Rural and small industrial networks need a three-phase distribution transformer that steps 10 kV down to 400 V. It stands outdoors on a concrete plinth in a fenced, locked yard, so bare terminals are accepted. It is immersed in mineral oil and cools without fans or pumps. Crews visit it a few times a year. They should only have to look at the oil level and the seals, not top up, dry or treat the oil. With the supply off, one person must be able to trim the output voltage from outside without exposing the oil, and must not be able to leave the setting halfway.

It travels by truck, filled, and is lifted complete by crane. For repair, the working parts must come out of the tank. About 500 are made a year. This is a mid-priced utility product, bought on price and losses together.

| Need | Target or limit |
|---|---|
| Rating | 500 kVA continuous, 50 Hz, Dyn11 |
| Voltage trim | ±5% in steps of 2.5% |
| Impedance | 3.6 to 4.4% |
| Losses | idle 550 W, load 6,000 W at 75 °C, at most |
| Short circuit at the 400 V terminals | 2 s |
| HV insulation tests | 35 kV AC, 75 kV impulse |
| HV clearance in air | at least 125 mm |
| Ambient | −25 to 40 °C, rain |
| Temperature rise | oil 60 K, windings 65 K |
| Internal overpressure | released by itself below 35 kPa |
| Length × width × height | 1,650 × 1,200 × 1,400 mm |
| Mass, filled | 2,000 kg |
| Clear height under the tank, for jacks | at least 80 mm |
| Plinth | four M16 bolts on 660 × 660 mm |
| Terminals | HV and earth studs M12; LV palms with four M12 holes on 40 × 40 mm; neutral stud M20 |

**Design reasoning**

## What the ratings demand

The line current is 500,000 / (√3 × 10,000) = 28.9 A, or 16.7 A in each delta-connected coil. The output is 500,000 / (√3 × 400) = 722 A. At 4% impedance, a short on the LV side draws 722 / 0.04 = 18 kA.

At the brief's limits, 6.55 kW of heat must leave through the tank. From −25 °C idle to hot oil on a 40 °C day, the oil grows by about 8%. On 325 litres that is 26 litres.

## Choices that set the layout

| Question | Alternative | Why it loses | Chosen |
|---|---|---|---|
| Where does the heat go? | Plain box at the size limit | 2 × (1.65 + 1.2) × 0.9 = 5.1 m², so 1.3 kW/m² | 64 hollow fins |
| Where do 26 litres go? | Expansion drum, about 250 across and 530 long | It breathes, so its drying agent needs changing | Sealed tank whose fins flex |
| How is the LV coil wound? | Strip, in two layers of ten turns | Its ampere-turns can't shift along the coil to match the HV taps, so end thrust rises | Full-height foil |
| What carries core and coils? | Fixed to the tank floor | Every lead must be undone inside the tank before the cover comes off | Hung from the cover, also standing on feet |
| How is voltage trimmed? | Bolted links inside | The oil must be exposed | Hand switch through the cover |

## Core and coils

The stepped core section is 345 cm² gross, or about 334 of iron. With 20 LV turns it works at 231 / (4.44 × 50 × 20 × 0.0334) = 1.56 T. The ratio is 866 / 20 = 43.3. Taps at 909, 888, 844 and 823 turns give +5.0, +2.5, −2.5 and −5.0% of the turns.

The LV foil is 340 × 0.9 mm, or 2.4 A/mm². The HV wire is 2.8 mm, or 2.7 A/mm², in nine layers of 101 turns. Twelve millimetres separate the windings. A wider gap would insulate better but raise the impedance, so this one dimension serves two masters.

Bare HV copper stays 25 from the yokes and 30 from the end walls. Wooden blocks and four M12 tie rods hold the coils against short-circuit thrust.

## A tank that breathes without air

Each fin is 240 deep and 600 high, in 1.5 mm steel. The fin sides give 64 × 2 × 0.24 × 0.6 = 18.4 m². The tank swells by an estimated 1.2 litres a kPa, so 26 litres need about 22 kPa. It is sealed with its oil at 40 °C, so the fins flex both ways.

The thin walls lap a 6 mm pan below and an angle rim above. Twenty gussets keep the pan's sides upright, so that the lap isn't bent. Rods tie the fin tips.

The relief valve has a 20 mm seat and a 7.9 N spring: 7.9 / 314 mm² = 25 kPa. It sits on top of the level gauge, so one hole in the cover serves both, and also filling.

## Getting 722 A through a steel cover

Mild steel closed round one LV stem would heat up. A 10 mm slit joins the four LV holes and is filled with welded stainless steel.

The phase stems are M24 copper. Flexible foil links join them to the coils, so that movement doesn't load the porcelain. Phase a passes under the neutral stem as a solid bar, because a flexible link could bow up to it in a short circuit. The palms leave 138 − 70 = 68 mm between phases.

## A switch that shows when it is halfway

A knob lifts 6 mm, turns in steps of 15° and drops its blade into one of five notches. Between notches the blade rides 5 mm high. The weather cap has 1 mm to spare over a latched knob, so it then stands 4 mm short of its seat.

Inside, three sprung rings each bridge two neighbouring contacts. At an end tap, a ring is still 30 mm from the next phase's nearest contact.

## Hanging and standing

Four M16 hangers are set to each tank's measured depth. Rubber cushions under the feet take up 2 mm either way, so the cover always lands on its metal stops. These stops limit the gasket's squeeze from 8 to 6 mm. Pointed pins on the floor guide the feet and hold them in transport.

## Materials and processes at 500 a year

This volume suits programmed cutting and standard sections. Moulds pay only where the shape needs them.

| Pieces | Material | Process and what it asks |
|---|---|---|
| Pan, cover | steel S235 | laser and brake; cover holes near bends drilled afterwards |
| Walls | steel S235 | corrugating line; one pitch of 45 |
| Skids, rim, clamps | steel S235 | stock sections, sawn and drilled |
| Drain, gauge and threaded fittings | steel S235, brass, aluminium | turned |
| LV stems, bars | copper ETP | drawn stock, threaded or drilled; tinned, except the bars welded to the foil |
| LV palms | brass CC754S | investment cast; palm faced, barrel tapped |
| Core | grain-oriented steel, 0.23 | sheared with mitres, stacked |
| Windings | copper with paper or enamel | wound and baked |
| Bushings | porcelain | turned or pressed, fired; ground sealing faces, 2 mm play in the cover |
| Tap base and rotor | BMC | compression moulded; draft, drilled in jigs |
| Blocks, packers, cleats | densified wood | sawn, routed |
| Seals | nitrile | die or laser cut |

Bought parts are fasteners, O-rings, circlip, snap ring, spring pin, conical washers, weld studs, cable lugs and the sight glass.

## Order of assembly

1. Weld, leak-test and paint tank and cover.
2. Wind and bake the coils.
3. Stack the lower yoke and limbs, clamp them and add the feet.
4. Lower and wedge the coils, close the upper yoke and tighten the rods.
5. Fit bushings, links and tap switch to the cover, hang the core from it and join the leads.
6. Dry, lower onto the pins and bolt down with 34 M10 bolts.
7. Fill in a vacuum chamber, so that the fins feel the same vacuum outside, fit gauge and palms, seal at 40 °C and test.

## Check against the brief

| Target | Verdict |
|---|---|
| 500 kVA, Dyn11 | Connections met if both windings are wound the same way: HV coil A lies between lines A and B, so LV a leads A by 30°, which is 11 o'clock; continuous rating to be tested by heat run |
| Trim ±5% | Met on the HV turns, within 0.1%; the output itself moves by −4.7 to +5.2% |
| Setting can't be left halfway | Missed in part: the knob can be let go between two notches; the cap then won't seat, which shows the fault but doesn't prevent it. Before release, the switch must be made to drive itself into a notch wherever the knob is let go; this has to be tested against the friction of seals and contacts |
| Impedance 3.6–4.4% | To be tested; estimate 4.2% |
| Idle loss 550 W | To be tested; about 685 kg at 0.7 W/kg = 480 W |
| Load loss 6,000 W | To be tested; resistance gives about 3 × (610 + 920) = 4,600 W, before leads and stray loss |
| Short circuit, 2 s | To be tested: the HV wire, at 68 A/mm², warms by only about 60 K, but the brass palms and the tap contacts must pass the fault too, and the forces are unproven |
| 35 kV and 75 kV | To be tested |
| Air clearance 125 | Met: over 150 from HV terminal to the nearest claw stud |
| −25 to 40 °C, rain | Pressure range and sealing to be tested |
| Rises 60 and 65 K | To be tested; 6.55 kW / 18.4 m² = 356 W/m² |
| Release below 35 kPa | Met only as the valve starts to open: 25 kPa there, about 34 at the tank floor with the oil's head. Missed at its full 5 mm lift, where the spring gives 7.9 × 12.5 / 7.5 = 13.2 N, or 42 kPa; it must be softer and longer |
| Size 1,650 × 1,200 × 1,400 | Met: 1,482 × 1,062 × 1,234 |
| Mass 2,000 kg | Estimate 1,760 kg; to be weighed |
| Lifted complete by crane | Missed: the hooks lead the slings against the cover's edge, which can cut them |
| Truck travel, filled | Not shown: braking and jolts on pins, hangers and skids to be worked out |
| Working parts come out | Drawn so, on the cover's four lugs; lugs, hangers and 6 mm cover still to be calculated for the weight |
| Oil only looked at | Sealed tank and gauge are drawn; lasting tightness to be tested |
| Trim by one person, oil shut in | Knob outside two O-rings; turning force to be measured |
| 80 under the tank | Met: 100 |
| Plinth and terminals | Met: 18 mm holes on 660 × 660; HV and earth M12, palms with four 13.5 mm holes on 40 × 40, neutral M20 |
| Price | Not costed; to be reckoned together with the losses before release |

These weak spots stay open:

- The gap between the windings sees 35 / 12 = 2.9 kV/mm in the AC test, above the 2.5 I would like. Widening it would use up the impedance limit, so if the test fails, the windings must also grow taller.
- At full load on a 40 °C day the fins reach an estimated 180 MPa. At the valve's 25 kPa their folds pass yield and take a slight set. Only a fault goes that far, and the fins' sides hold to an estimated 38 kPa, against 33 at their foot with the oil's head; a pressure test has to prove it, also with the valve blowing, as its spring pushes harder the further it lifts. The softer spring must come first, and the set and the folds' fatigue from years of flexing have to be worked out.
- The drain's port lies 40 mm above the floor, so up to 0.98 × 0.56 × 0.04 m = 22 litres stay behind, to be pumped out once the cover is off.
- The lifting hooks' throats lie almost wholly under the cover's edge, so the slings need edge guards there. The hooks must reach out past that edge, until sloping slings hang clear. At 2,000 kg each hook takes 4.9 kN, and with the sling at the throat's outer side its 12 × 57 root sees 4,900 × 56 / 6,500 = 42 MPa. A stiff load can hang on two hooks, which doubles this to 84 MPa, and a longer arm adds more. A sling 30° off the vertical also pulls 4.9 × tan 30° = 2.8 kN inward, mostly across the 12 mm plate. Root, arm, welds and the 5 mm rim that carries them have to be worked out for all of this. The welds need a proof lift.

## Not to be lifted or switched on yet

The model below still has the short hooks and a knob that can stay between notches. Both hold up its release: a cut sling drops the transformer, and a switch left halfway can arc in the tank. The valve's stiff spring holds it up too: wide open, the valve needs more pressure than the fins are estimated to hold.

design.py (build123d, millimetres) builds the pieces and their assembly, and ends with product, the parts list, where each made piece names the folder of its shop programs. Its other words: bodies: what moves as one, the first standing still; joins: how the copies of a body hold; joints: a tree, each at 0 in the pose drawn; stops: copies that meet at the end of a range; followers: pushed along until they touch; springs: their two ends; order: each copy with the way it comes from, and how far; show: about six seconds of the product at work; yearly: how many are made in a year; spec: the ratings, loads, sizes and flows of such a product; tools: tool points with their payload; harnesses: wires and cables with their ends, holds and runs, cut to length; fills: oil, gas, sand, potting or vacuum in a vessel, not drawn. Part 1 of 4:

FILE: design.py
"""Sealed oil-immersed three-phase distribution transformer: 500 kVA, 10 / 0.4 kV, Dyn11, ONAN."""

import math
from typing import NamedTuple

from build123d import *


# Ratings
HV_VOLTS, LINE_AMPS, PHASE_AMPS, LV_VOLTS, LV_AMPS = 10000, 28.9, 16.7, 400, 722

# Skids and pan
GAUGE = 660  # foundation holes, both ways
SKID_L, SKID_H, SKID_W, SKID_X, SKID_HOLE = 880, 100, 48, 305, 18
SKID_WEB, SKID_FLANGE, SKID_SLOPE = 5.3, 8.5, 0.1  # the section of channel 10, GB/T 706
TANK_L, TANK_W = 990, 570  # over the pan and the rim
PAN_H, PAN_T, PAN_R = 136, 6, 6
FLOOR_Z = SKID_H + PAN_T
GUSSET_H, GUSSET_FOOT, GUSSET_HEAD, GUSSET_SNIPE, GUSSETS_X, GUSSETS_Y = 120, 75, 6, 15, (75, 240, 390), (60, 240)

# Corrugated walls, lapped over pan and rim. The tank swells by 1.2 litres a kPa, and takes 8 % of the oil at 22 kPa, before the relief valve lifts.
# It is sealed with its oil at 40 C, so that the fins flex both ways: -13 kPa idle at -25 C, and 10 kPa and 180 MPa at full load on a 40 C day.
# Only a fault reaches the valve's 25 kPa; the folds then take a slight set, and the fins' sides hold to 38 kPa.
WALL_Z, WALL_H, WALL_T, WALL_RIM = 226, 620, 1.5, 10
FIN_PITCH, FIN_REACH, FIN_GAP, FIN_TIP_R = 45, 240, 6, 3
LONG_FINS, END_FINS = 21, 11
LONG_WALL_L = TANK_L + 2 * WALL_T
FIN_W, FIN_H = FIN_GAP + 2 * WALL_T, WALL_H - 2 * WALL_RIM
FIN_ROD_D, FIN_ROD_OVER = 6, 5

# Rim and cover
COVER_Z = 920  # top face
COVER_L, COVER_W, COVER_T, COVER_R, COVER_LIP = 1100, 680, 6, 8, 30
UNDER_Z = COVER_Z - COVER_T
STOP, STOP_W = 6, 25  # flat bar, which the bolts clamp: the gasket is squeezed to its thickness
GASKET_W, GASKET_T, GASKET_R = 12, 8, 4  # nitrile of 60 Shore A
RIM_Z = UNDER_Z - STOP
RIM_H, RIM_W, RIM_T = 70, 45, 5
RIM_OUT, STOP_OUT = RIM_W - RIM_T, 37
BOLT_OUT, LONG_BOLTS, END_BOLTS, BOLT_HOLE = 23, 12, 7, 12
HOOK_X, HOOK_T, HOOK_H, HOOK_REACH = 479, 12, 72, 80
HOOK_ROOT, HOOK_MOUTH, HOOK_THROAT, HOOK_NECK, HOOK_BACK = 26, 30, 46, 44, 28
LUG_X, LUG_Y, LUG_W, LUG_T, LUG_EYE, LUG_EYE_Z = 395, 150, 70, 10, 26, 43

# Fittings on the cover
SEAL_T, SEAL_GAP, SEAL_ROOM = 5, 4, 3  # flat nitrile rings: free, squeezed, and a stem seal's room to bulge
SPIGOT_PLAY = 2  # all round a bushing in its hole: fired porcelain strays 3 %
HV_PITCH, HV_Y = 250, -205
HV_HOLE, CLAW_CIRCLE = 74, 123  # tank hole 24/250, with three studs instead of its four
HV_FLANGE_R, HV_FLANGE_Z, HV_BODY_R, HV_NECK_R, HV_TOP = 50, 22, 32, 21, 178
SHEDS, SHED_Z, SHED_PITCH, SHED_R, SHED_EDGE, SHED_H, TOP_SHED_H = 3, 68, 41, 57, 7, 19, 23
HV_CAP_R, HV_CAP_H, HV_STEM_D, HV_STEM_TOP, HV_STEM_PROUD = 27, 20, 12, 249, 2
HV_TAIL, HV_TAIL_R, SPIGOT_Z, HV_BORE, HV_BORE_TOP, HV_THROAT_Z = -75, 30, -20, 26, 148, 158
HV_STOP_D = 48  # the ring under the cap
HV_SEAL_D, HV_COLLAR_D, HV_COLLAR_HUB = 26, 40, 25
HV_SLEEVE = (12.5, 24, 210)  # bore, outside, length
HV_LUG_Z, LUG_GAP = -93, 1.5  # the line lead's ring lug lies between the collar's hub and a washer
LEAD_LUG_W, LEAD_LUG_HOLE, LEAD_LUG_NECK, LEAD_LUG_L, LEAD_LUG_BARREL = 22, 13, 15, 27, (4.5, 7)
CLAW_H, CLAW_T, CLAW_GAP, CLAW_NOSE, CLAW_ANGLES = 34, 2.5, 12, 7, (90, 210, 330)
CLAW_FOLD, CLAW_HEEL, CLAW_SEAT, CLAW_REACH = 6, 6, 11, 25  # from the stud: the fold's centre behind it, the others toward the porcelain
CLAW_ROCK = 1  # the legs clear the cover, so that the nut sets the gasket's squeeze
LV_PITCH, LV_Y = 138, 190
INLAY_W = 10  # the slit that joins the LV holes
# The phase bushings are of the 800 A size, whose M24 stem lies between those of the 630 A and the 1250 A bushing.
LV = dict(stem=24, pitch=2, hole=56, r=43, neck=27, high=60, cap=23, nut=12, washer=4, top=160, foot=-83, seal=38, stop=64, collar=44)  # tank hole 1/1250
NEUTRAL = dict(stem=20, pitch=2.5, hole=45, r=37, neck=24, high=52, cap=20, nut=10, washer=3, top=128, foot=-80, seal=32, stop=53, collar=40)  # bushing 1/630
LV_FOOT_H, LV_SHED_DROP, LV_SHED_EDGE, LV_NECK_H, NEUTRAL_PROUD = 14, 18, 5, 3, 3
LV_CUP_H, LV_CUP_WALL, LV_CUP_FLOOR, PAD_T, CAP_RECESS = 26, 9, 11, 2, 2
CUP_Z = -COVER_T - PAD_T - LV_CUP_H
COLLAR_T, LV_COLLAR_L, BRAZE_GAP, PAD_RIM, PAD_PLAY = 6, 16, 0.05, 6, 0.1
COLLAR_Z = CUP_Z - PAD_T - LV_COLLAR_L  # the face that a link is clamped to
KEY_W, SLOT_W, HV_KEY_H, HV_SLOT_H, LV_KEY_H, LV_SLOT_H = 8, 9, 8, 10, 6, 5  # each collar's key stands in a slot of the porcelain
COLLARS = {"HV": (HV_STEM_D, HV_COLLAR_D, HV_KEY_H, HV_TAIL - PAD_T - HV_LUG_Z, HV_COLLAR_HUB),  # stem, outside, key, length, hub
           **{kind: (size["stem"], size["collar"], LV_KEY_H, LV_COLLAR_L) for kind, size in (("LV", LV), ("Neutral", NEUTRAL))}}
FLAG_Z, FLAG_W, FLAG_H, FLAG_T, FLAG_HOLES, FLAG_HOLE = 114, 70, 130, 10, 40, 13.5  # bar end: four holes on 40
FLAG_BARREL_H, FLAG_EAR_Y, FLAG_EAR_W, FLAG_EARS = 48, 27, 20, (12, 36)
FLAG_BARREL_D, FLAG_FRONT, FLAG_NECK_Z, FLAG_SLIT = 36, 24, 38, 2
FLAG_NECK_W, FLAG_BRIDGE_W, FLAG_EAR_R, FLAG_WAIST_Y = 38, 32, 11.5, 33
TAP_X, TAP_Y, TAP_TURN = -125, 0, -90
LEVEL_X, LEVEL_Y, LEVEL_BORE = 386, 105, 30
POCKETS_X, POCKET_Y, POCKET_D, POCKET_HEAD, POCKET_SHOULDER = (-365, 335), -30, 20, 26, 12
POCKET_BORE, POCKET_FLOOR, POCKET_FOOT = 12, -88, -96

# Fittings on the tank
DRAIN_Y, DRAIN_Z, DRAIN_SPIGOT = 200, 150, 24
DRAIN_D, DRAIN_SHOULDER, DRAIN_CAP_D, DRAIN_CAP_H = 34, 14, 36, 37
DRAIN_PORT, DRAIN_SEAT, DRAIN_ROOM, DRAIN_CAP_DEPTH = 8, 4, 20, 33
SPOUT_BORE, SPOUT_FLOOR, SPOUT_INLET, SPOUT_INLET_Z, SPOUT_HEX, SPOUT_HEX_H = 5, 3, 4, 5.5, 13, 14
SPOUT_L, SPOUT_D, SPOUT_NECK, DRAIN_HEAD_T, DRAIN_RECESS, DRAIN_PAD_D = 40, 10, 14, 2, 13, 12
DRAIN_L, DRAIN_MOUTH, DRAIN_TURNS, SPOUT_CHAMFER, SNAP_WIRE, SNAP_GAP, SNAP_GROOVE_W = 32, 0.1, 3, 1, 1.6, 7, 2
EARTH_X, EARTH_Z, EARTH_D, EARTH_PAD = -455, 130, 30, 10
PLATE_W, PLATE_H, PLATE_T, PLATE_BACK_T, PLATE_Z, PLATE_RIVETS = 140, 110, 1, 2, 735, (120, 94)
SIGN_X, SIGN_Z, SIGN_W, SIGN_H, SIGN_R = -293, 790, 170, 175, 8

# Core: three limbs of five packets, (width, half stack); 345 cm2, 1.56 T
PACKETS = ((150, 84), (140, 98), (120, 111), (100, 118), (70, 124))
LIMB_PITCH, WINDOW_H = 314, 370
CORE_W, CORE_Y = PACKETS[0][0], PACKETS[-1][1]
FOOT_L, FOOT_W, FOOT_T, FOOT_PAD_T, PIN_Y, PIN_D = 520, 80, 12, 3, 221, 50
# The hangers are set to the tank's measured depth; rubber cushions under the feet take up 2 either way, so that the cover always lands on its stops.
CUSHION_D, CUSHION_T, CUSHION_GAP, CUSHION_Y = 45, 10, 8, 150
FOOT_Z = FLOOR_Z + CUSHION_GAP
LOW_YOKE_Z = FOOT_Z + FOOT_T + FOOT_PAD_T + CORE_W / 2
YOKE_SPAN = WINDOW_H + CORE_W
TOP_YOKE_Z = LOW_YOKE_Z + YOKE_SPAN
COIL_Z = LOW_YOKE_Z + YOKE_SPAN / 2

# Coils: each shell lies from and to these distances outside the eye
EYE_PLAY, WEDGE_NOSE = 3, 60  # a coil goes on with this play a side, and is then wedged
EYE_W, EYE_L, EYE_R = CORE_W + 2 * EYE_PLAY, 2 * (CORE_Y + EYE_PLAY), 50
DUCT, DUCT_FROM, STICK_W, STICK_T, STICK_ANGLES = 4.2, 70, 8, 4, (-65, -25, 0, 25, 65)
FORMER, LV_BUILD, HV_BUILD = (0, 2), (2, 27), (39, 73)  # 12 between the windings: 2.9 kV/mm at the 35 kV test, and 4.2 % impedance
CROWN_SLOPE = 25  # of the flanks beside the finish bar
GAP_DUCT, GAP_STICK_T, WRAP_T = 8.2, 8, 1
LV_WRAP, WRAP = ((build[1], build[1] + WRAP_T) for build in (LV_BUILD, HV_BUILD))
BARRIER = (LV_WRAP[1] + GAP_DUCT, HV_BUILD[0])
LV_DUCT, HV_DUCT = 12.5, 55.5
COIL_H, LV_H, HV_H = 350, 340, 320
LV_TURNS, LV_FOIL = 20, 0.9
HV_TURNS, HV_WIRE = (909, 888, 866, 844, 823), 2.8  # turns in use at each tap
HV_TURN_PITCH, HV_BREAK = 3, 14  # nine layers of 101 turns; the outer one is broken at mid height, and tapped above and below the break
BOARD_T, PHASE_BOARD_T, PHASE_BOARD_W, LEAD_WINDOW_W, LEAD_WINDOW_H = 3, 4, 288, 50, 326

# Clamping frame
CLAMP_L, CLAMP_H, CLAMP_W, CLAMP_T, PACKER_T = 910, 100, 48, 6, 18
CLAMP_Y = CORE_Y + BOARD_T + PACKER_T  # back of the web
YOKE_STUD_X, YOKE_STUD_L = 428, 365
RIB_T, RIB_SNIPE = 6, 10
BAND_X, BAND_W, BAND_T = 125, 20, 2
RIBS_X = (BAND_X, (CLAMP_L - RIB_T) / 2)
ROD_X, ROD_Y, ROD_L, HANGER_L, BOSS_H = LIMB_PITCH / 2, 172, 575, 175, 25
LINER_HOLE, HANGER_BOSS_D, HANGER_GAP, FOOT_BOSS_D, ROD_SLEEVE = 16.5, 32, 4, 40, (12.5, 18.5)
PIN_HOLE, PIN_H, PIN_SHANK, PIN_TIP, PIN_CHAMFER = PIN_D + 2, 55, 24, 1, 3
FOOT_BOSS_H = LOW_YOKE_Z - CLAMP_H / 2 - FOOT_Z - FOOT_T
BLOCK_X, BLOCK_W, BLOCK_L = 55, 40, 73
BLOCK_H = (YOKE_SPAN - CLAMP_H - COIL_H) / 2
CLAMP_TOP = TOP_YOKE_Z + CLAMP_H / 2
STRAP_X, STRAP_W, STRAP_T, STRAP_TAIL, STRAP_LEG, STRAP_PLAY = 80, 20, BOARD_T, 12, 65, 2
STRAP_REACH = ROD_Y - CORE_Y
LOWER_HOLES = dict(top=[(ROD_X, 12)], bottom=[(LIMB_PITCH, 12)])  # in the flanges, as (x, bolt) each side of the middle
UPPER_HOLES = dict(top=[(ROD_X, 12), (LUG_X, 16), (STRAP_X, 8)], bottom=[(ROD_X, 12)])

# LV bars: 50 x 8 copper, 1.8 A/mm2
BAR_W, BAR_T, BAR_R, BAR_HOLES, TAPE_T = 50, 8, 10, 25, 1
# Links and riser are flexible: 40 foils of 0.2, press-welded solid only where they are bolted, so that cover and coils move without loading the porcelains.
LINK_R, LINK_SWEEP, LINK_LOOP, RISER_BOW = 20, 28, 60, 22
LINK_BAR_L, LINK_LAP = 190, 30  # phase a passes under the neutral's stem as a solid bar, which a short circuit can't bow up to it
LINK_HOLE = 13  # wide for M10: links and riser hang on their stems before they are bolted
START_Y = EYE_L / 2 + LV_BUILD[0]
FINISH_Y = EYE_L / 2 + LV_BUILD[1] + BAR_T
STAR_Y, STAR_Z = 221, 719  # inner face and middle of the star bar
LINK_Z, RISER_Z = CLAMP_TOP + 40, COVER_Z + COLLAR_Z - BAR_T  # undersides: on the start bars and on the stems
CRANK_Z, GROOVE_W, GROOVE_DEPTH = COIL_H / 2 + 18, BAR_W + 2 * TAPE_T + 4, BAR_T + 2 * TAPE_T + 2
# The bent bars' middle lines, corner by corner (y, z)
START_WAY = [(START_Y + BAR_T / 2, -LV_H / 2), (START_Y + BAR_T / 2, LINK_Z - COIL_Z - BAR_T / 2), (LV_Y + BAR_W / 2, LINK_Z - COIL_Z - BAR_T / 2)]
FINISH_WAY = [(FINISH_Y + BAR_T / 2, -LV_H / 2), (FINISH_Y + BAR_T / 2, CRANK_Z), (STAR_Y - BAR_T / 2, CRANK_Z), (STAR_Y - BAR_T / 2, STAR_Z - COIL_Z + BAR_W / 2)]
RISER_Y, RISER_TOP = STAR_Y + 1.5 * BAR_T, RISER_Z - STAR_Z + BAR_T / 2
RISER_WAY = [(RISER_Y, -BAR_W / 2), (RISER_Y, BAR_W / 2 + BAR_T), (RISER_Y + RISER_BOW, RISER_TOP), (LV_Y - BAR_W / 2, RISER_TOP)]

# HV leads and their cleat
CLEAT_L, CLEAT_H, CLEAT_T, CLEAT_Y, CLEAT_BOLTS = 756, 40, 20, -235, (-360, -200, 200, 360)
TAP_LEADS_X, TAP_LEADS_D = (-320, -125, 320), 15
LINE_LEADS_X, LINE_LEAD_D = (-280, 35, 280), 7
SADDLE_X, SADDLE_Y, SADDLE_L, SADDLE_W, SADDLE_H, SADDLE_HOLE, SADDLE_HOLE_Z = 200, 40, 40, 50, 40, 12, 24
DELTA_CLEAT_T, DELTA_CLEAT_NOSE, DELTA_CLEAT_HOLE, RETURN_Y = 12, 15, 6, -225
CLEAT_BOSS_D, CLEAT_BOSS_H, CLEAT_STUD_D, CLEAT_STUD_L, CLEAT_STUD_IN = 32, 16, 10, 105, 14
CLEAT_SINK_D, CLEAT_SINK = 25, 12  # the nuts are sunk, and pass 22 inside the rim
POST_W, POST_L = 36, -CLEAT_Y - CLEAT_T - CLAMP_Y - CLAMP_T - CLEAT_BOSS_H
CLEAT_GRIP = POST_L + 2 * CLEAT_T - CLEAT_SINK

# Tap changer, heights from the cover's top face
TAP_STEP, TAP_POSITIONS, TAP_LIFT = 15, 5, 6  # bare metal of two phases stays 30 apart, for the 75 kV impulse
TAP_END = TAP_STEP * (TAP_POSITIONS - 1) / 2
TAP_NECK, TAP_FLAT, TAP_NECK_TOP, SPINDLE_D, SPINDLE_TOP = 30, 13.5, 16, 16, 45
CONTACT_R, CONTACT_D, CONTACT_HOLE, DECK_Z, DECK_T = 64, 10, 7, -50, 12
CONTACT_SHANK, CONTACT_SHANK_L = CONTACT_HOLE + 0.04, 8
RING_D, RING_BORE, RING_H, RING_Z = 32, 28, 8, -71
RING_R = CONTACT_R * math.cos(math.radians(TAP_STEP / 2)) - math.sqrt(((RING_D + CONTACT_D) / 2) ** 2 - (CONTACT_R * math.sin(math.radians(TAP_STEP / 2))) ** 2)
SOCKET_R, SOCKET_D, SOCKET_H, SOCKET_FLOOR, SOCKET_VENT = 43, 24, 11, 34, 3  # its middle and its bore's floor are measured from the rotor's axis
PLUNGER_D, PLUNGER_BORE, PLUNGER_L, PLUNGER_WEB, PLUNGER_HEAD = 8, 6, 16.5, 3, 5
SOCKET_CONE = 0.66  # the spring sits so deep in the drill's cone
CONTACT_SPRING_L = RING_R + RING_BORE / 2 - PLUNGER_HEAD - SOCKET_FLOOR
ROTOR_PIN_Z, ORINGS_Z, HANDLE_Z, HANDLE_SEAT = -32, (-8, 4), 19, 32
SPINDLE_FOOT, SPINDLE_FLATS, SPINDLE_HEAD, HEAD_PLAY, ORING_GROOVE, CIRCLIP_GROOVE_W = -42, 10, 13, 0.06, (12, 3.4), 1.1
BELL_TOP, BELL_CEILING, BELL_VENT = -COVER_T - SEAL_GAP, -20, 5
BELL_TOP_R, BELL_KNEE_Z, BELL_CEILING_R, BELL_MOUTH_R, BELL_WALL, BELL_VENT_R, DECK_R = 28.5, -18, 24, 42, 5, 31, 74
ROTOR_R, ROTOR_BORE_R, ROTOR_WEB, DRIVE_PLATE_R, DRIVE_PLATE_T = 15, 8, 7, 56.5, 6
PHASE_ANGLES, CONTACT_L = (-120, 0, 120), 16
RING_GROOVE_W, RING_GROOVE_DEPTH = 3, 0.6
TAP_FLANGE_D, TAP_FLANGE_T, DIAL_BORE, DIAL_D, DIAL_H = 82, 4, 52, 60, 30
FLANGE_PLAY, FLANGE_RELIEF_W, FLANGE_RELIEF_R = 0.05, 23, 4.5  # the flange's close fit on the neck times its notches to the contacts
NOTCH_W, NOTCH_Z, SECTOR_Z = 4, HANDLE_Z - 0.5, HANDLE_Z + TAP_LIFT - 1
RING_NUT_D, RING_NUT_H, SPANNER_HOLE, SPANNER_SPAN = 46, 9, 4, 38
HANDLE_H, HANDLE_HUB, HANDLE_WELL, HANDLE_RECESS, HANDLE_BLEND = 33, 32, 17.5, 26, 8.5
KNOB_D, KNOB_T, KNOB_FLUTES, KNOB_FLUTE_R, KNOB_FLUTE_AT, POINTER_W, POINTER_DEPTH = 58, 11, range(30, 360, 60), 10, 35, 2, 0.5

# Tap changer's cap
TAP_CAP_Z, TAP_CAP_D, TAP_CAP_H, TAP_CAP_DEPTH = 6, 72, 50, 47
CAP_FLUTES, CAP_FLUTE_R, CAP_FLUTE_AT = 10, 11, 44.8

# Oil level gauge and relief valve, heights from the cover's top face
LEVEL_D, LEVEL_THREAD, LEVEL_JOINT, LEVEL_TOP, SPIGOT_L = 42, 36, 143, 264, 12
WINDOW_Z, WINDOW_SIZE, WINDOW_R, WINDOW_TURN = 186, (17, 24), 2.5, -21
GAUGE_SOCKET_D, GAUGE_SOCKET_H, GUARD_H = 60, 16, LEVEL_TOP - LEVEL_JOINT
PIPE_BORE, FLOAT_BORE, FLOAT_STOP_D, GUARD_BORE = 27, 32, 31, 34  # no passage is narrower than the relief valve's seat, 314 mm2
THIN_SEAL_T, THIN_SEAL_GAP = 2, 1.6
FLOAT_STOP_Z, FLOAT_STOP_T, FLOAT_RISE, FLOAT_L, FLOAT_SOCKET = 135, 8, 30, 86, 20
FLOAT_D, FLOAT_ROD_D, ROD_GUIDE, OIL_WAYS, OIL_WAY, OIL_WAYS_R = 22, 3, 3.4, 4, 10.5, 8.3
MARKER_D, MARKER_H, MARKER_BORE, MARKER_FLOOR = 17, 35, 14, 10
FLOAT_TIP, FLOAT_CONE, MARKER_TIP, MARKER_CONE = 8, 16, 6, 8
FLOAT_TOP = FLOAT_STOP_Z - FLOAT_STOP_T - FLOAT_RISE  # at rest; the oil lifts the marker into the windows
SEAT_Z, SEAT_BORE, RELIEF_LIFT, RELIEF_SPRING_L = 277, 20, 5, 13
SEAT_LIP, SEAT_LAND, SEAT_BED, RELIEF_SEAL_T = 3, 0.2, 0.15, 1  # the lip stands above any rain, and the light spring beds it into nitrile of 40 Shore A
POPPET_Z, POPPET_D, POPPET_T, POPPET_STEM, POPPET_H = SEAT_Z + SEAT_LIP - SEAT_BED + RELIEF_SEAL_T, 28, 3, 6, 24
HOOD_Z, HOOD_R, HOOD_SCREW_Z, LOCK_SCREW_L, SET_SCREW_Z = LEVEL_TOP + 4, 26, 4.5, 8, 8
RELIEF_D, HOOD_SHOULDER, HOOD_H, HOOD_HEX = 50, 24, 46, 22
HOOD_FLUTE_R, HOOD_FLUTE_AT, HOOD_FLUTE_Z, HOOD_VENT, HOOD_VENT_Z = 6, 28, 8.4, 8.5, 13
HOOD_FLUTES, HOOD_BAND, HOOD_TURN, SET_SCREW_TURN = range(30, 360, 60), 8, -120, -25
HOOD_CEILING, HOOD_WELL = (POPPET_Z + POPPET_T + room - HOOD_Z for room in (RELIEF_LIFT, RELIEF_SPRING_L))
HOOD_WELL_D, HOOD_GUIDE = 14, 42.5
GLASS, GLASS_SEAL_T, GLASS_SEAL_GAP = (27, 33), 3, 2.3
GLASS_L = LEVEL_TOP - LEVEL_JOINT - 2 * (SPIGOT_L + GLASS_SEAL_GAP)

# Coil springs: wire, outside, active coils, free length, fitted length
SPRINGS = {
    "Contact spring": (0.8, 5.8, 13, 27, CONTACT_SPRING_L),  # 20 N
    "Handle spring": (1, 16.6, 3, 24, SPINDLE_TOP - HANDLE_SEAT),  # 8 N
    "Relief spring": (0.9, 12, 4, 20.5, RELIEF_SPRING_L),  # 7.9 N: the valve lifts at 25 kPa
}

# Fasteners by thread: across flats, head, nut; washer bore, outside, thickness
HEX = {6: (10, 4, 5.2), 8: (13, 5.3, 6.8), 10: (16, 6.4, 8.4), 12: (18, 7.5, 10.8), 16: (24, 10, 14.8), 20: (30, 12.5, 18), 24: (36, 15, 21.5)}
WASHER = {6: (6.4, 12, 1.6), 10: (10.5, 20, 2), 12: (13, 24, 2.5), 16: (17, 30, 3), 20: (21, 37, 3), 24: (25, 44, 4)}
SPRING_WASHER = {6: (6.1, 11.8, 1.6), 8: (8.1, 14.8, 2), 10: (10.2, 18.1, 2.2), 12: (12.2, 21.1, 2.5)}
WIDE_WASHER, DISC_SPRING = {20: (21, 39, 3), 24: (25, 50, 4)}, {20: (20.4, 40, 2.25), 24: (25.4, 50, 3)}  # BS 4320 C; DIN 2093 A, pressed flat
CLEAR = {8: 9, 10: 11, 12: 13.5, 16: 18, 20: 21, 24: 25}  # clearance holes
MOUTH = 0.3  # chamfer outside a tapped hole's thread
O_RINGS = {"Spindle O-ring": (12, 2.5), "Tap cap O-ring": (61, 2.5), "Drain cap O-ring": (27.5, 1.5)}  # bore, cord
TAP_CAP_SKIRT, DRAIN_CAP_SKIRT = 0.7, 0.1  # outside their threads; they squeeze their greased O-rings by an eighth and a fifth
CONICAL, PENNY = (10.5, 23, 2.5), (6.4, 25, 1.5)
STUD_D, STUD_L, STUD_COLLAR, STUD_COLLAR_H = 10, 50, 11.5, 3  # ISO 13918 RD, with its weld collar
RIVET_D, RIVET_HEAD, RIVET_HEAD_H = 3, 5.2, 1.8
LOCK_SCREW_D, LOCK_SCREW_HEAD, LOCK_SCREW_KEY, SET_SCREW_D, SET_SCREW_L = 4, 7, 3, 6, 10
EXTERNAL_CIRCLIP_T = 1  # ring thickness
EXTERNAL_CIRCLIP_LUG = 3.7  # height of the lugs, across the ring
EXTERNAL_CIRCLIP_B = 2.2  # ring's width opposite the gap
EXTERNAL_CIRCLIP_HOLE = 1.7  # plier holes
EXTERNAL_CIRCLIP_WIDE = 3.4  # width of a lug, along the ring
EXTERNAL_CIRCLIP_GROOVE = 15.2  # groove diameter
EXTERNAL_CIRCLIP_GAP = 3.3  # gap between the lugs, fitted
SPRING_PIN_D = 4  # nominal diameter: that of the drilled hole
SPRING_PIN_L = 30  # length
SPRING_PIN_WALL = 0.8  # wall thickness
SPRING_PIN_CHAMFER = 0.75  # length of the tapered ends
SPRING_PIN_SLOT = 0.48  # slot width, fitted

ON_BASE = (Align.CENTER, Align.CENTER, Align.MIN)
SIDES = (-1, 1)
LIMBS_X = (-LIMB_PITCH, 0, LIMB_PITCH)
HV_X = (-HV_PITCH, 0, HV_PITCH)
NEUTRAL_X, *LV_X = ((k - 1.5) * LV_PITCH for k in range(4))
LINK_SPANS, BAR_PAIR = [abs(stem - limb) for stem, limb in zip(LV_X, LIMBS_X)], (-BAR_HOLES / 2, BAR_HOLES / 2)
BOLT_X, BOLT_Y = TANK_L / 2 + BOLT_OUT, TANK_W / 2 + BOLT_OUT
LONG_ROW = [BOLT_X * (2 * k / (LONG_BOLTS - 1) - 1) for k in range(LONG_BOLTS)]
END_ROW = [BOLT_Y * (2 * k / (END_BOLTS - 1) - 1) for k in range(END_BOLTS)]
COVER_BOLTS = [(x, s * BOLT_Y) for s in SIDES for x in LONG_ROW] + [(s * BOLT_X, y) for s in SIDES for y in END_ROW[1:-1]]
BELL_VENTS = [Rot(Z=a + 180) * Pos(BELL_VENT_R, 0, BELL_CEILING - 1.5) * Rot(Y=60) for a in PHASE_ANGLES]
TAP_ANGLES = [k * TAP_STEP - TAP_END for k in range(TAP_POSITIONS)]
CONTACT_ANGLES = [a + TAP_STEP * (k - TAP_POSITIONS / 2) for a in PHASE_ANGLES for k in range(TAP_POSITIONS + 1)]


# ---------------------------------------------------------------- threads


class Thread(NamedTuple):
    """An ISO metric thread along z, from its tip or mouth to its end."""

    d: float
    pitch: float
    start: float
    end: float

    @property
    def lead(self):
        return math.copysign(self.pitch, self.end - self.start)

    @property
    def core(self):
        """The tap drill or, above M24, the minor diameter."""
        return self.d - self.pitch if self.d <= 24 else round(self.d - 1.083 * self.pitch, 1)

    @property
    def neck(self):
        return round(self.d - 1.5 * self.pitch, 1)

    @property
    def relief(self):
        return self.end - 2 * self.lead


def tip(thread):
    """Half section (r, z) of an outside thread's chamfer."""
    return [(thread.neck / 2, thread.start), (thread.d / 2, thread.start + math.copysign(thread.d - thread.neck, thread.lead) / 2)]


def relieved(thread):
    """Half section of an outside thread, from its tip through its relief to the shoulder."""
    return [*tip(thread), (thread.d / 2, thread.relief), (thread.neck / 2, thread.relief), (thread.neck / 2, thread.end)]


def tapped(thread):
    """Half section of an inside thread, from its chamfered mouth to its end."""
    return [(thread.d / 2 + MOUTH, thread.start), (thread.d / 2, thread.start + math.copysign(MOUTH, thread.lead)), (thread.d / 2, thread.end)]


def skirted(thread, wider):
    """Half section of a cap's thread behind a plain skirt, which slides over the O-ring in the mating thread's relief."""
    r = thread.d / 2 + wider
    return [(r + MOUTH, 0), (r, 2 * MOUTH), (r, thread.start), (thread.d / 2, thread.start + wider), (thread.d / 2, thread.end)]


def drilled(d, floor, way):
    """Half section of a drill's point."""
    return [(d / 2, floor), (0, floor + way * 0.3 * d)]


EARTH_THREAD = Thread(12, 1.75, 40, EARTH_PAD + 4)
HANGER_THREAD, FOOT_THREAD, CLEAT_THREAD = Thread(16, 2, 0, BOSS_H), Thread(12, 1.75, FOOT_BOSS_H, 0), Thread(CLEAT_STUD_D, 1.5, CLEAT_BOSS_H, 0)
POCKET_THREAD, POCKET_CAP_THREAD = Thread(POCKET_D, 1.5, 24, POCKET_SHOULDER), Thread(POCKET_D, 1.5, 0, 13)
HV_THREADS = Thread(HV_STEM_D, 1.75, HV_STEM_TOP, HV_TOP + HV_CAP_H - 6), Thread(HV_STEM_D, 1.75, HV_LUG_Z - 18, HV_LUG_Z)
LV_THREADS, NEUTRAL_THREADS = ((Thread(size["stem"], size["pitch"], size["top"], size["high"] + size["cap"] - 4),
                                Thread(size["stem"], size["pitch"], size["foot"], COLLAR_Z - BAR_T / 2)) for size in (LV, NEUTRAL))
FLAG_THREAD = Thread(LV["stem"], LV["pitch"], 0, FLAG_BARREL_H)
DRAIN_OUTSIDE, DRAIN_CAP_THREAD = Thread(30, 1.5, 26, DRAIN_SHOULDER), Thread(30, 1.5, 3, 14)
DRAIN_INSIDE, SPOUT_THREAD = Thread(18, 1.5, DRAIN_OUTSIDE.start, 13), Thread(18, 1.5, 9, 19)
SPOUT_Z = DRAIN_SEAT + THIN_SEAL_GAP
SNAP_Z = SPOUT_Z + SPOUT_THREAD.end + DRAIN_TURNS * SPOUT_THREAD.pitch - SPOUT_CHAMFER + SNAP_WIRE / math.sqrt(2)  # where the open spindle's chamfer meets the ring
SOCKET_THREAD, PIPE_FOOT = Thread(LEVEL_D, 2, GAUGE_SOCKET_H, 0), Thread(LEVEL_D, 2, THIN_SEAL_GAP, GAUGE_SOCKET_H + 3)
PIPE_SPIGOT, RELIEF_SPIGOT = Thread(LEVEL_THREAD, 1.5, LEVEL_JOINT + SPIGOT_L, LEVEL_JOINT), Thread(LEVEL_THREAD, 1.5, -SPIGOT_L, 0)
GUARD_THREADS = Thread(LEVEL_THREAD, 1.5, 0, SPIGOT_L + 3), Thread(LEVEL_THREAD, 1.5, GUARD_H, GUARD_H - SPIGOT_L - 3)
RELIEF_THREAD, HOOD_THREAD = Thread(40, 1.5, SEAT_Z - LEVEL_TOP, HOOD_Z - LEVEL_TOP), Thread(40, 1.5, 0, 10.5)
NECK_THREAD, RING_NUT_THREAD = Thread(TAP_NECK, 1.5, TAP_NECK_TOP, 0), Thread(TAP_NECK, 1.5, 0, RING_NUT_H)
FLANGE_THREAD, TAP_CAP_THREAD = Thread(64, 2, 18, TAP_CAP_Z), Thread(64, 2, 4, 15)
CONTACT_THREAD, SPINDLE_THREAD = Thread(6, 1, DECK_T + 15, DECK_T - 2), Thread(6, 1, SPINDLE_TOP, SPINDLE_TOP - 13)


# ---------------------------------------------------------------- sketches and standard parts


def outline(points, plane=Plane.XY):
    """A closed outline; a third number rounds that corner."""
    with BuildSketch(plane) as sketch:
        Polygon(*[p[:2] for p in points], align=None)
        for u, v, radius in (p for p in points if len(p) == 3):
            fillet(sketch.vertices().sort_by_distance((u, v, 0))[0], radius)
    return sketch.sketch


def turned(points):
    """A body of revolution about z from its half section (r, z)."""
    with BuildPart() as body:
        revolve(outline(points, Plane.XZ), Axis.Z)
    return body.part


def ring(bore, outside, high):
    with BuildPart() as body:
        Cylinder(outside / 2, high, align=ON_BASE)
        if bore:
            Hole(bore / 2)
    return body.part


def block(long, wide, high, hole=0):
    with BuildPart() as body:
        Box(long, wide, high, align=ON_BASE)
        if hole:
            Hole(hole / 2)
    return body.part


def hexagon(flats, high):
    corner, bevel = flats / math.sqrt(3) + 0.1, flats / 16
    with BuildPart() as body:
        with BuildSketch():
            RegularPolygon(flats / 2, 6, major_radius=False)
        extrude(amount=high)
        add(turned([(0, 0), (flats / 2 - 0.1, 0), (corner, bevel), (corner, high - bevel), (flats / 2 - 0.1, high), (0, high)]), mode=Mode.INTERSECT)
    return body.part


def channel(high, wide, wall, plane):
    """A channel's section, its back on the sketch's second axis; its corners are drawn sharp."""
    top = high / 2
    return outline([(0, -top), (wide, -top), (wide, wall - top), (wall, wall - top), (wall, top - wall), (wide, top - wall), (wide, top), (0, top)], plane)


def make_rod(d, length):
    with BuildPart() as rod:
        Cylinder(d / 2, length, align=(Align.CENTER, Align.CENTER, Align.MAX))
        chamfer(rod.edges().group_by(Axis.Z)[0], 0.6)
    return rod.part


def make_bolt(d, length):
    with BuildPart() as bolt:
        add(hexagon(*HEX[d][:2]))
        add(make_rod(d, length))
    return bolt.part


def make_nut(d, thin=False):
    with BuildPart() as nut:
        add(hexagon(HEX[d][0], d / 2 if thin else HEX[d][2]))
        Hole(d / 2)
    return nut.part


def make_washer(d):
    return ring(*WASHER[d])


def make_spring_washer(d):
    """Pressed flat, with its slanting split."""
    bore, outside, thick = SPRING_WASHER[d]
    with BuildPart() as washer:
        add(ring(bore, outside, thick))
        with Locations(Pos(outside / 2, 0, thick / 2) * Rot(X=30)):
            Box(outside, thick / 4, 4 * thick, mode=Mode.SUBTRACT)
    return washer.part


def make_o_ring(bore, cord):
    with BuildPart() as seal:
        Torus((bore + cord) / 2, cord / 2)
    return seal.part


def make_spring(name):
    wire, outside, _, _, fitted = SPRINGS[name]
    return ring(outside - 2 * wire, outside, fitted)


def make_conical_washer():
    return ring(*CONICAL)


def make_wide_washer(d):
    return ring(*WIDE_WASHER[d])


def make_disc_spring(d):
    return ring(*DISC_SPRING[d])


def make_snap_ring():
    gap = math.degrees(2 * math.asin(SNAP_GAP / SPOUT_THREAD.d))
    with BuildPart() as snap:
        Torus(SPOUT_THREAD.d / 2, SNAP_WIRE / 2, major_angle=360 - gap, rotation=(0, 0, gap / 2))
    return snap.part


def make_lead_lug():
    bore, outside = LEAD_LUG_BARREL
    with BuildPart() as lug:
        with BuildSketch():
            Circle(LEAD_LUG_W / 2)
            Rectangle(LEAD_LUG_NECK + outside / 2, outside + 2, align=(Align.MIN, Align.CENTER))
            Circle(LEAD_LUG_HOLE / 2, mode=Mode.SUBTRACT)
        extrude(amount=LUG_GAP)
        with Locations(Pos(LEAD_LUG_NECK, 0, LUG_GAP + bore / 2) * Rot(Y=90)):
            add(ring(bore, outside, LEAD_LUG_L - LEAD_LUG_NECK))
    return lug.part


def make_handle_washer():
    return ring(*PENNY)


def make_set_screw(d, length):
    with BuildPart() as screw:
        add(make_rod(d, length))
        with BuildSketch():
            RegularPolygon(d / 4, 6, major_radius=False)
        extrude(amount=-d / 2, mode=Mode.SUBTRACT)
    return screw.part


def make_lock_screw():
    with BuildPart() as screw:
        Cylinder(LOCK_SCREW_HEAD / 2, LOCK_SCREW_D, align=ON_BASE)
        add(make_rod(LOCK_SCREW_D, LOCK_SCREW_L))
        with BuildSketch(Plane.XY.offset(LOCK_SCREW_D)):
            RegularPolygon(LOCK_SCREW_KEY / 2, 6, major_radius=False)
        extrude(amount=-2.2, mode=Mode.SUBTRACT)
    return screw.part


def make_claw_stud():
    with BuildPart() as stud:
        Cylinder(STUD_COLLAR / 2, STUD_COLLAR_H, align=ON_BASE)
        Cylinder(STUD_D / 2, STUD_L, align=ON_BASE)
        chamfer(stud.edges().group_by(Axis.Z)[-1], 0.6)
    return stud.part


def make_plate_rivet():
    grip = PLATE_T + PLATE_BACK_T
    head = [(0, RIVET_HEAD_H), (RIVET_HEAD / 2, RIVET_HEAD_H, 1.7), (RIVET_HEAD / 2, 0), (RIVET_D / 2, 0)]
    return turned(head + [(r, -grip - z, *radius) for r, z, *radius in reversed(head)])


# ---------------------------------------------------------------- tank


def skid_section():
    """Its flanges taper to rounded toes."""
    top, taper = SKID_H / 2, SKID_SLOPE * (SKID_W - SKID_WEB) / 2
    flange = [(SKID_WEB, top - SKID_FLANGE - taper, SKID_FLANGE), (SKID_W, top - SKID_FLANGE + taper, SKID_FLANGE / 2), (SKID_W, top), (0, top)]
    return flange + [(x, -z, *radius) for x, z, *radius in reversed(flange)]


def make_skid():
    with BuildPart() as skid:
        extrude(outline(skid_section(), Plane.XZ), SKID_L / 2, both=True)
        with Locations([(GAUGE / 2 - SKID_X, s * GAUGE / 2, -SKID_H / 2) for s in SIDES]):
            Cylinder(SKID_HOLE / 2, 2 * SKID_FLANGE, align=ON_BASE, mode=Mode.SUBTRACT)  # for M16 foundation bolts
    return skid.part


def pan_section(inset):
    half, radius = TANK_W / 2 - inset, PAN_R + PAN_T - inset
    return outline([(-half, inset, radius), (half, inset, radius), (half, PAN_H), (-half, PAN_H)], Plane.YZ)


def make_pan():
    with BuildPart() as pan:
        extrude(pan_section(0), TANK_L / 2, both=True)
        extrude(pan_section(PAN_T), TANK_L / 2, both=True, mode=Mode.SUBTRACT)
    return pan.part


def make_pan_end():
    with BuildPart() as end:
        extrude(pan_section(PAN_T), PAN_T, dir=(1, 0, 0))
    return end.part


def make_drain_end():
    with BuildPart() as end:
        add(make_pan_end())
        with Locations(Pos(0, DRAIN_Y, DRAIN_Z - SKID_H) * Rot(Y=90)):
            Hole(DRAIN_SPIGOT / 2)
    return end.part


def make_pan_gusset():
    """Inside the pan, toward -y: it holds the side upright, so that the wall's thin lap isn't bent. Oil drains through its snipe."""
    side = [(0, GUSSET_SNIPE), (0, GUSSET_H), (-GUSSET_HEAD, GUSSET_H), (-GUSSET_FOOT, GUSSET_HEAD), (-GUSSET_FOOT, 0), (-GUSSET_SNIPE, 0)]
    with BuildPart() as gusset:
        extrude(outline(side, Plane.YZ), PAN_T / 2, both=True)
    return gusset.part


def corrugated_wall(length, fins):
    """Hollow fins toward +y, open to the tank."""
    with BuildPart() as wall:
        Box(length, WALL_T, WALL_H, align=(Align.CENTER, Align.MIN, Align.MIN))
        for inset, mode in ((0, Mode.ADD), (WALL_T, Mode.SUBTRACT)):
            half, tip, radius = FIN_W / 2 - inset, FIN_REACH - inset, FIN_TIP_R - inset
            fin = outline([(-half, 0), (half, 0), (half, tip, radius), (-half, tip, radius)])
            with BuildSketch(Plane.XY.offset(WALL_RIM + inset)):
                with GridLocations(FIN_PITCH, 0, fins, 1):
                    add(fin)
            extrude(amount=FIN_H - 2 * inset, mode=mode)
    return wall.part


def make_long_wall():
    return corrugated_wall(LONG_WALL_L, LONG_FINS)


def make_end_wall():
    return corrugated_wall(TANK_W, END_FINS)


def fin_rod(fins):
    with BuildPart() as rod:
        Cylinder(FIN_ROD_D / 2, (fins - 1) * FIN_PITCH + 2 * FIN_ROD_OVER, rotation=(0, 90, 0))
    return rod.part


def make_long_fin_rod():
    return fin_rod(LONG_FINS)


def make_end_fin_rod():
    return fin_rod(END_FINS)


def rim_angle(side, holes):
    """Mitred angle along x, flange toward +y; drilled after welding."""
    inner, outer = side / 2 - RIM_T, side / 2 + RIM_OUT
    with BuildPart() as rim:
        extrude(outline([(-RIM_T, 0), (-RIM_T, -RIM_H), (0, -RIM_H), (0, -RIM_T), (RIM_OUT, -RIM_T), (RIM_OUT, 0)], Plane.YZ), outer, both=True)
        extrude(outline([(-inner, -RIM_T), (inner, -RIM_T), (outer, RIM_OUT), (-outer, RIM_OUT)]), RIM_H, both=True, mode=Mode.INTERSECT)
        with Locations([(x, BOLT_OUT) for x in holes]):
            Hole(BOLT_HOLE / 2)
    return rim.part


def make_long_rim():
    return rim_angle(TANK_L, LONG_ROW)


def make_end_rim():
    return rim_angle(TANK_W, END_ROW)


def gasket_stop(length, holes):
    """Stitch welded on the rim outside the gasket, and drilled with it."""
    with BuildPart() as stop:
        with Locations((0, STOP_OUT - STOP_W / 2)):
            Box(length, STOP_W, STOP, align=ON_BASE)
        with Locations([(x, BOLT_OUT) for x in holes]):
            Hole(BOLT_HOLE / 2)
    return stop.part


def make_long_stop():
    return gasket_stop(TANK_L + 2 * STOP_OUT, LONG_ROW)


def make_end_stop():
    return gasket_stop(TANK_W + 2 * (STOP_OUT - STOP_W), END_ROW[1:-1])


def make_lifting_hook():
    """Hangs under the rim's flange, toward +y; the step clears the wall's lap."""
    lap, nose = WALL_Z + WALL_H - (RIM_Z - RIM_T), HOOK_ROOT + HOOK_MOUTH
    root = [(0, 0), (0, lap), (WALL_T, lap), (WALL_T, -HOOK_H)]
    throat = [(HOOK_ROOT, -HOOK_H, 5), (HOOK_ROOT, -HOOK_THROAT, 12), (nose, -HOOK_THROAT, 12), (nose, -HOOK_H, 4)]
    back = [(HOOK_REACH, -HOOK_H, 4), (HOOK_REACH, -HOOK_BACK, 4), (HOOK_NECK, -HOOK_BACK, 22), (RIM_OUT, 0)]
    with BuildPart() as hook:
        extrude(outline(root + throat + back, Plane.YZ), HOOK_T / 2, both=True)
    return hook.part


def make_locating_pin():
    """Its point finds a foot that comes down as much as 25 aside; the weld fills its chamfer."""
    r = PIN_D / 2
    return turned([(0, 0), (r - PIN_CHAMFER, 0), (r, PIN_CHAMFER), (r, PIN_SHANK), (PIN_TIP / 2, PIN_H), (0, PIN_H)])


def make_earth_stud():
    r = EARTH_D / 2
    return turned([(0, EARTH_THREAD.start), *tip(EARTH_THREAD), (EARTH_THREAD.d / 2, EARTH_PAD), (r - 0.5, EARTH_PAD), (r, EARTH_PAD - 0.5), (r, 0), (0, 0)])  # stud M12


def riveted_plate(thick, hole):
    with BuildPart() as plate:
        with BuildSketch():
            RectangleRounded(PLATE_W, PLATE_H, 3)
            with GridLocations(*PLATE_RIVETS, 2, 2):
                Circle(hole / 2, mode=Mode.SUBTRACT)
        extrude(amount=thick)
    return plate.part


def make_plate_bracket():
    return riveted_plate(PLATE_BACK_T, RIVET_D + 0.4)


def make_rating_plate():
    return riveted_plate(PLATE_T, RIVET_D + 0.2)


def make_warning_plate():
    with BuildPart() as plate:
        extrude(outline([(-SIGN_W / 2, 0, SIGN_R), (0, -SIGN_H, SIGN_R), (SIGN_W / 2, 0, SIGN_R)]), PLATE_BACK_T, dir=(0, 0, 1))
    return plate.part


def make_drain_body():
    """Welded into the pan; the spindle closes a flat seat behind its thread, and a snap ring in the mouth keeps it in."""
    spigot, r, port, room = DRAIN_SPIGOT / 2 - 0.1, DRAIN_D / 2, DRAIN_PORT / 2, DRAIN_ROOM / 2
    thread, wall = DRAIN_INSIDE.d / 2, SNAP_Z + SNAP_WIRE / 2
    mouth, groove = thread + DRAIN_MOUTH, thread + SNAP_WIRE / 2
    return turned([(DRAIN_OUTSIDE.neck / 2, DRAIN_L), *relieved(DRAIN_OUTSIDE), (r, DRAIN_SHOULDER), (r, 0), (spigot, 0), (spigot, 0.5 - PAN_T), (spigot - 0.5, -PAN_T),
                   (port, -PAN_T), (port, DRAIN_SEAT), (room, DRAIN_SEAT), (room, DRAIN_INSIDE.end), (thread, DRAIN_INSIDE.end),
                   (thread, DRAIN_INSIDE.start - DRAIN_MOUTH), (mouth, DRAIN_INSIDE.start),
                   (mouth, wall - SNAP_GROOVE_W), (groove, wall - SNAP_GROOVE_W), (groove, wall), (mouth, wall), (mouth, DRAIN_L - 1), (mouth + 0.5, DRAIN_L)])


def drain_spindle_blank():
    r, top, shoulder = SPOUT_THREAD.d / 2, SPOUT_THREAD.end + SPOUT_HEX_H, SPOUT_THREAD.end
    recess, head, neck, spout = DRAIN_RECESS / 2, SPOUT_THREAD.neck / 2, SPOUT_NECK / 2, SPOUT_D / 2
    cup = [(0, 0), (recess, 0), (recess, -THIN_SEAL_GAP), (head, -THIN_SEAL_GAP), (head, DRAIN_HEAD_T), (neck, DRAIN_HEAD_T)]
    return turned([*cup, (neck, SPOUT_THREAD.start), *tip(SPOUT_THREAD), (r, shoulder - SPOUT_CHAMFER), (r - SPOUT_CHAMFER, shoulder), (r - SPOUT_CHAMFER, top - 1),
                   (r - 2, top), (spout, top), (spout, SPOUT_L - 2), (spout - 1, SPOUT_L), (SPOUT_BORE / 2, SPOUT_L), *drilled(SPOUT_BORE, SPOUT_FLOOR, -1)])


def make_drain_spindle():
    """Its rim stops on the seat when the pad is squeezed by a fifth. Backed off, it lets oil through the cross hole and out of the spout."""
    with BuildPart() as spindle:
        add(drain_spindle_blank())
        with BuildSketch(Plane.XY.offset(SPOUT_THREAD.end)):
            Circle(SPOUT_HEX)
            RegularPolygon(SPOUT_HEX / 2, 6, major_radius=False, mode=Mode.SUBTRACT)
        extrude(amount=SPOUT_HEX_H, mode=Mode.SUBTRACT)
        with Locations(Pos(Z=SPOUT_INLET_Z) * Rot(Y=90)):
            Hole(SPOUT_INLET / 2)
    return spindle.part

def make_drain_cap():
    bore, r = DRAIN_CAP_THREAD.core / 2, DRAIN_CAP_D / 2
    return turned([*skirted(DRAIN_CAP_THREAD, DRAIN_CAP_SKIRT), (bore, DRAIN_CAP_THREAD.end), (bore, DRAIN_CAP_DEPTH), (0, DRAIN_CAP_DEPTH),
                   (0, DRAIN_CAP_H), (r, DRAIN_CAP_H, 5), (r, 0.5), (r - 0.5, 0)])


# ---------------------------------------------------------------- cover


def cover_section(span, plane):
    half, inner = span / 2, span / 2 - COVER_T
    return outline([(-half, -COVER_LIP), (-inner, -COVER_LIP), (-inner, -COVER_T, COVER_R), (inner, -COVER_T, COVER_R), (inner, -COVER_LIP),
                    (half, -COVER_LIP), (half, 0, COVER_R + COVER_T), (-half, 0, COVER_R + COVER_T)], plane)


def keyed_hole():
    """Takes the tap changer's neck, whose flat lies toward -x."""
    with BuildSketch() as sketch:
        Circle(TAP_NECK / 2 + 0.25)
        with Locations((-TAP_FLAT - 0.2, 0)):
            Rectangle(TAP_NECK, TAP_NECK, align=(Align.MAX, Align.CENTER), mode=Mode.SUBTRACT)
        fillet(sketch.vertices().group_by(Axis.X)[0], 4.5)
    return sketch.sketch


def make_cover():
    bend = COVER_R + COVER_T
    holes = {BOLT_HOLE: COVER_BOLTS, HV_HOLE: [(x, HV_Y) for x in HV_X], LV["hole"]: [(x, LV_Y) for x in LV_X], NEUTRAL["hole"]: [(NEUTRAL_X, LV_Y)],
             LEVEL_BORE: [(LEVEL_X, LEVEL_Y)], POCKET_D: [(x, POCKET_Y) for x in POCKETS_X]}
    with BuildPart() as cover:
        extrude(cover_section(COVER_W, Plane.YZ), COVER_L / 2 - bend, both=True)
        extrude(cover_section(COVER_L, Plane.XZ), COVER_W / 2 - bend, both=True)
        for d, places in holes.items():
            with Locations(places):
                Hole(d / 2)
        with Locations((0, LV_Y)):
            Box(LV_X[-1] - NEUTRAL_X, INLAY_W, 2 * COVER_T, mode=Mode.SUBTRACT)
        extrude(Pos(TAP_X, TAP_Y) * Rot(Z=TAP_TURN) * keyed_hole(), -COVER_T, mode=Mode.SUBTRACT)
    return cover.part


def cover_inlay(*bushings):
    """Non-magnetic steel fills the slit between two LV holes, so that no ring of mild steel closes round one stem."""
    with BuildPart() as inlay:
        Box(LV_PITCH, INLAY_W, COVER_T, align=ON_BASE)
        for side, size in zip(SIDES, bushings):
            with Locations((side * LV_PITCH / 2, 0)):
                Hole(size["hole"] / 2)
    return inlay.part


def make_phase_inlay():
    return cover_inlay(LV, LV)


def make_neutral_inlay():
    return cover_inlay(NEUTRAL, LV)


def make_cover_gasket():
    long, wide = TANK_L - RIM_T, TANK_W - RIM_T
    with BuildPart() as gasket:
        with BuildSketch():
            RectangleRounded(long + 2 * GASKET_W, wide + 2 * GASKET_W, GASKET_R + GASKET_W)
            RectangleRounded(long, wide, GASKET_R, mode=Mode.SUBTRACT)
        extrude(amount=GASKET_T)
    return gasket.part


def make_cover_lug():
    with BuildPart() as lug:
        with BuildSketch(Plane.XZ):
            Rectangle(LUG_W, LUG_EYE_Z, align=(Align.CENTER, Align.MIN))
            with Locations((0, LUG_EYE_Z)):
                Circle(LUG_W / 2)
                Circle(LUG_EYE / 2, mode=Mode.SUBTRACT)
        extrude(amount=LUG_T / 2, both=True)
    return lug.part


def boss(thread, d):
    """A ring, tapped through and chamfered at the thread's mouth."""
    return turned([*tapped(thread), (d / 2, thread.end), (d / 2, thread.start + math.copysign(1, thread.lead)), (d / 2 - 1, thread.start)])


def make_hanger_boss():
    return boss(HANGER_THREAD, HANGER_BOSS_D)


def make_thermometer_pocket():
    tube, head = POCKET_D / 2 - 0.1, POCKET_HEAD / 2
    return turned([*relieved(POCKET_THREAD), (head, POCKET_SHOULDER), (head, 0), (tube, 0), (tube, POCKET_FOOT, 3), (0, POCKET_FOOT),
                   *drilled(POCKET_BORE, POCKET_FLOOR, -1)[::-1], (POCKET_BORE / 2, POCKET_THREAD.start)])


def make_pocket_cap():
    bore, floor, head = POCKET_CAP_THREAD.core / 2, POCKET_CAP_THREAD.end + 2 * POCKET_CAP_THREAD.pitch, POCKET_HEAD / 2
    return turned([*tapped(POCKET_CAP_THREAD), (bore, POCKET_CAP_THREAD.end), (bore, floor), (0, floor), (0, floor + 3), (head, floor + 3, 2), (head, 0)])


# ---------------------------------------------------------------- bushings


def hv_porcelain_blank():
    spigot, bore, throat = HV_HOLE / 2 - SPIGOT_PLAY, HV_BORE / 2, HV_STEM_D / 2 + 1
    section = [(bore, HV_TAIL), (HV_TAIL_R, HV_TAIL, 4), (spigot, SPIGOT_Z), (spigot, SEAL_GAP),
               (HV_FLANGE_R, SEAL_GAP, 2), (HV_FLANGE_R, HV_FLANGE_Z, 6), (HV_BODY_R, HV_FLANGE_Z, 3)]
    for k in range(SHEDS):
        z = SHED_Z + k * SHED_PITCH
        section += [(HV_BODY_R, z, 3), (SHED_R, z, 3), (SHED_R, z + SHED_EDGE, 4)]
        section += [(HV_BODY_R, z + SHED_H, 5)] if k < SHEDS - 1 else [(HV_NECK_R, z + TOP_SHED_H, 4)]
    return turned(section + [(HV_NECK_R, HV_TOP, 1), (throat, HV_TOP), (throat, HV_THROAT_Z), (bore, HV_BORE_TOP)])


def make_hv_porcelain():
    """The slot in its tail keys the stem. It is deeper than the key: there the air leaves and the oil comes in when the tank is filled under vacuum."""
    with BuildPart() as porcelain:
        add(hv_porcelain_blank())
        with Locations((0, 0, HV_TAIL)):
            Box(HV_HOLE, SLOT_W, HV_SLOT_H, align=ON_BASE, mode=Mode.SUBTRACT)
    return porcelain.part


def make_hv_cap():
    bore, recess = HV_STEM_D / 2 + 1, HV_SEAL_D / 2 + SEAL_ROOM
    return turned([(bore, CAP_RECESS), (recess, CAP_RECESS), (recess, 0), (HV_CAP_R, 0, 3), (HV_CAP_R, HV_CAP_H, 9), (bore, HV_CAP_H)])


def stem(top, foot):
    """Drawn rod, threaded at both ends."""
    return turned([(0, top.start), *tip(top), *tip(foot)[::-1], (0, foot.start)])
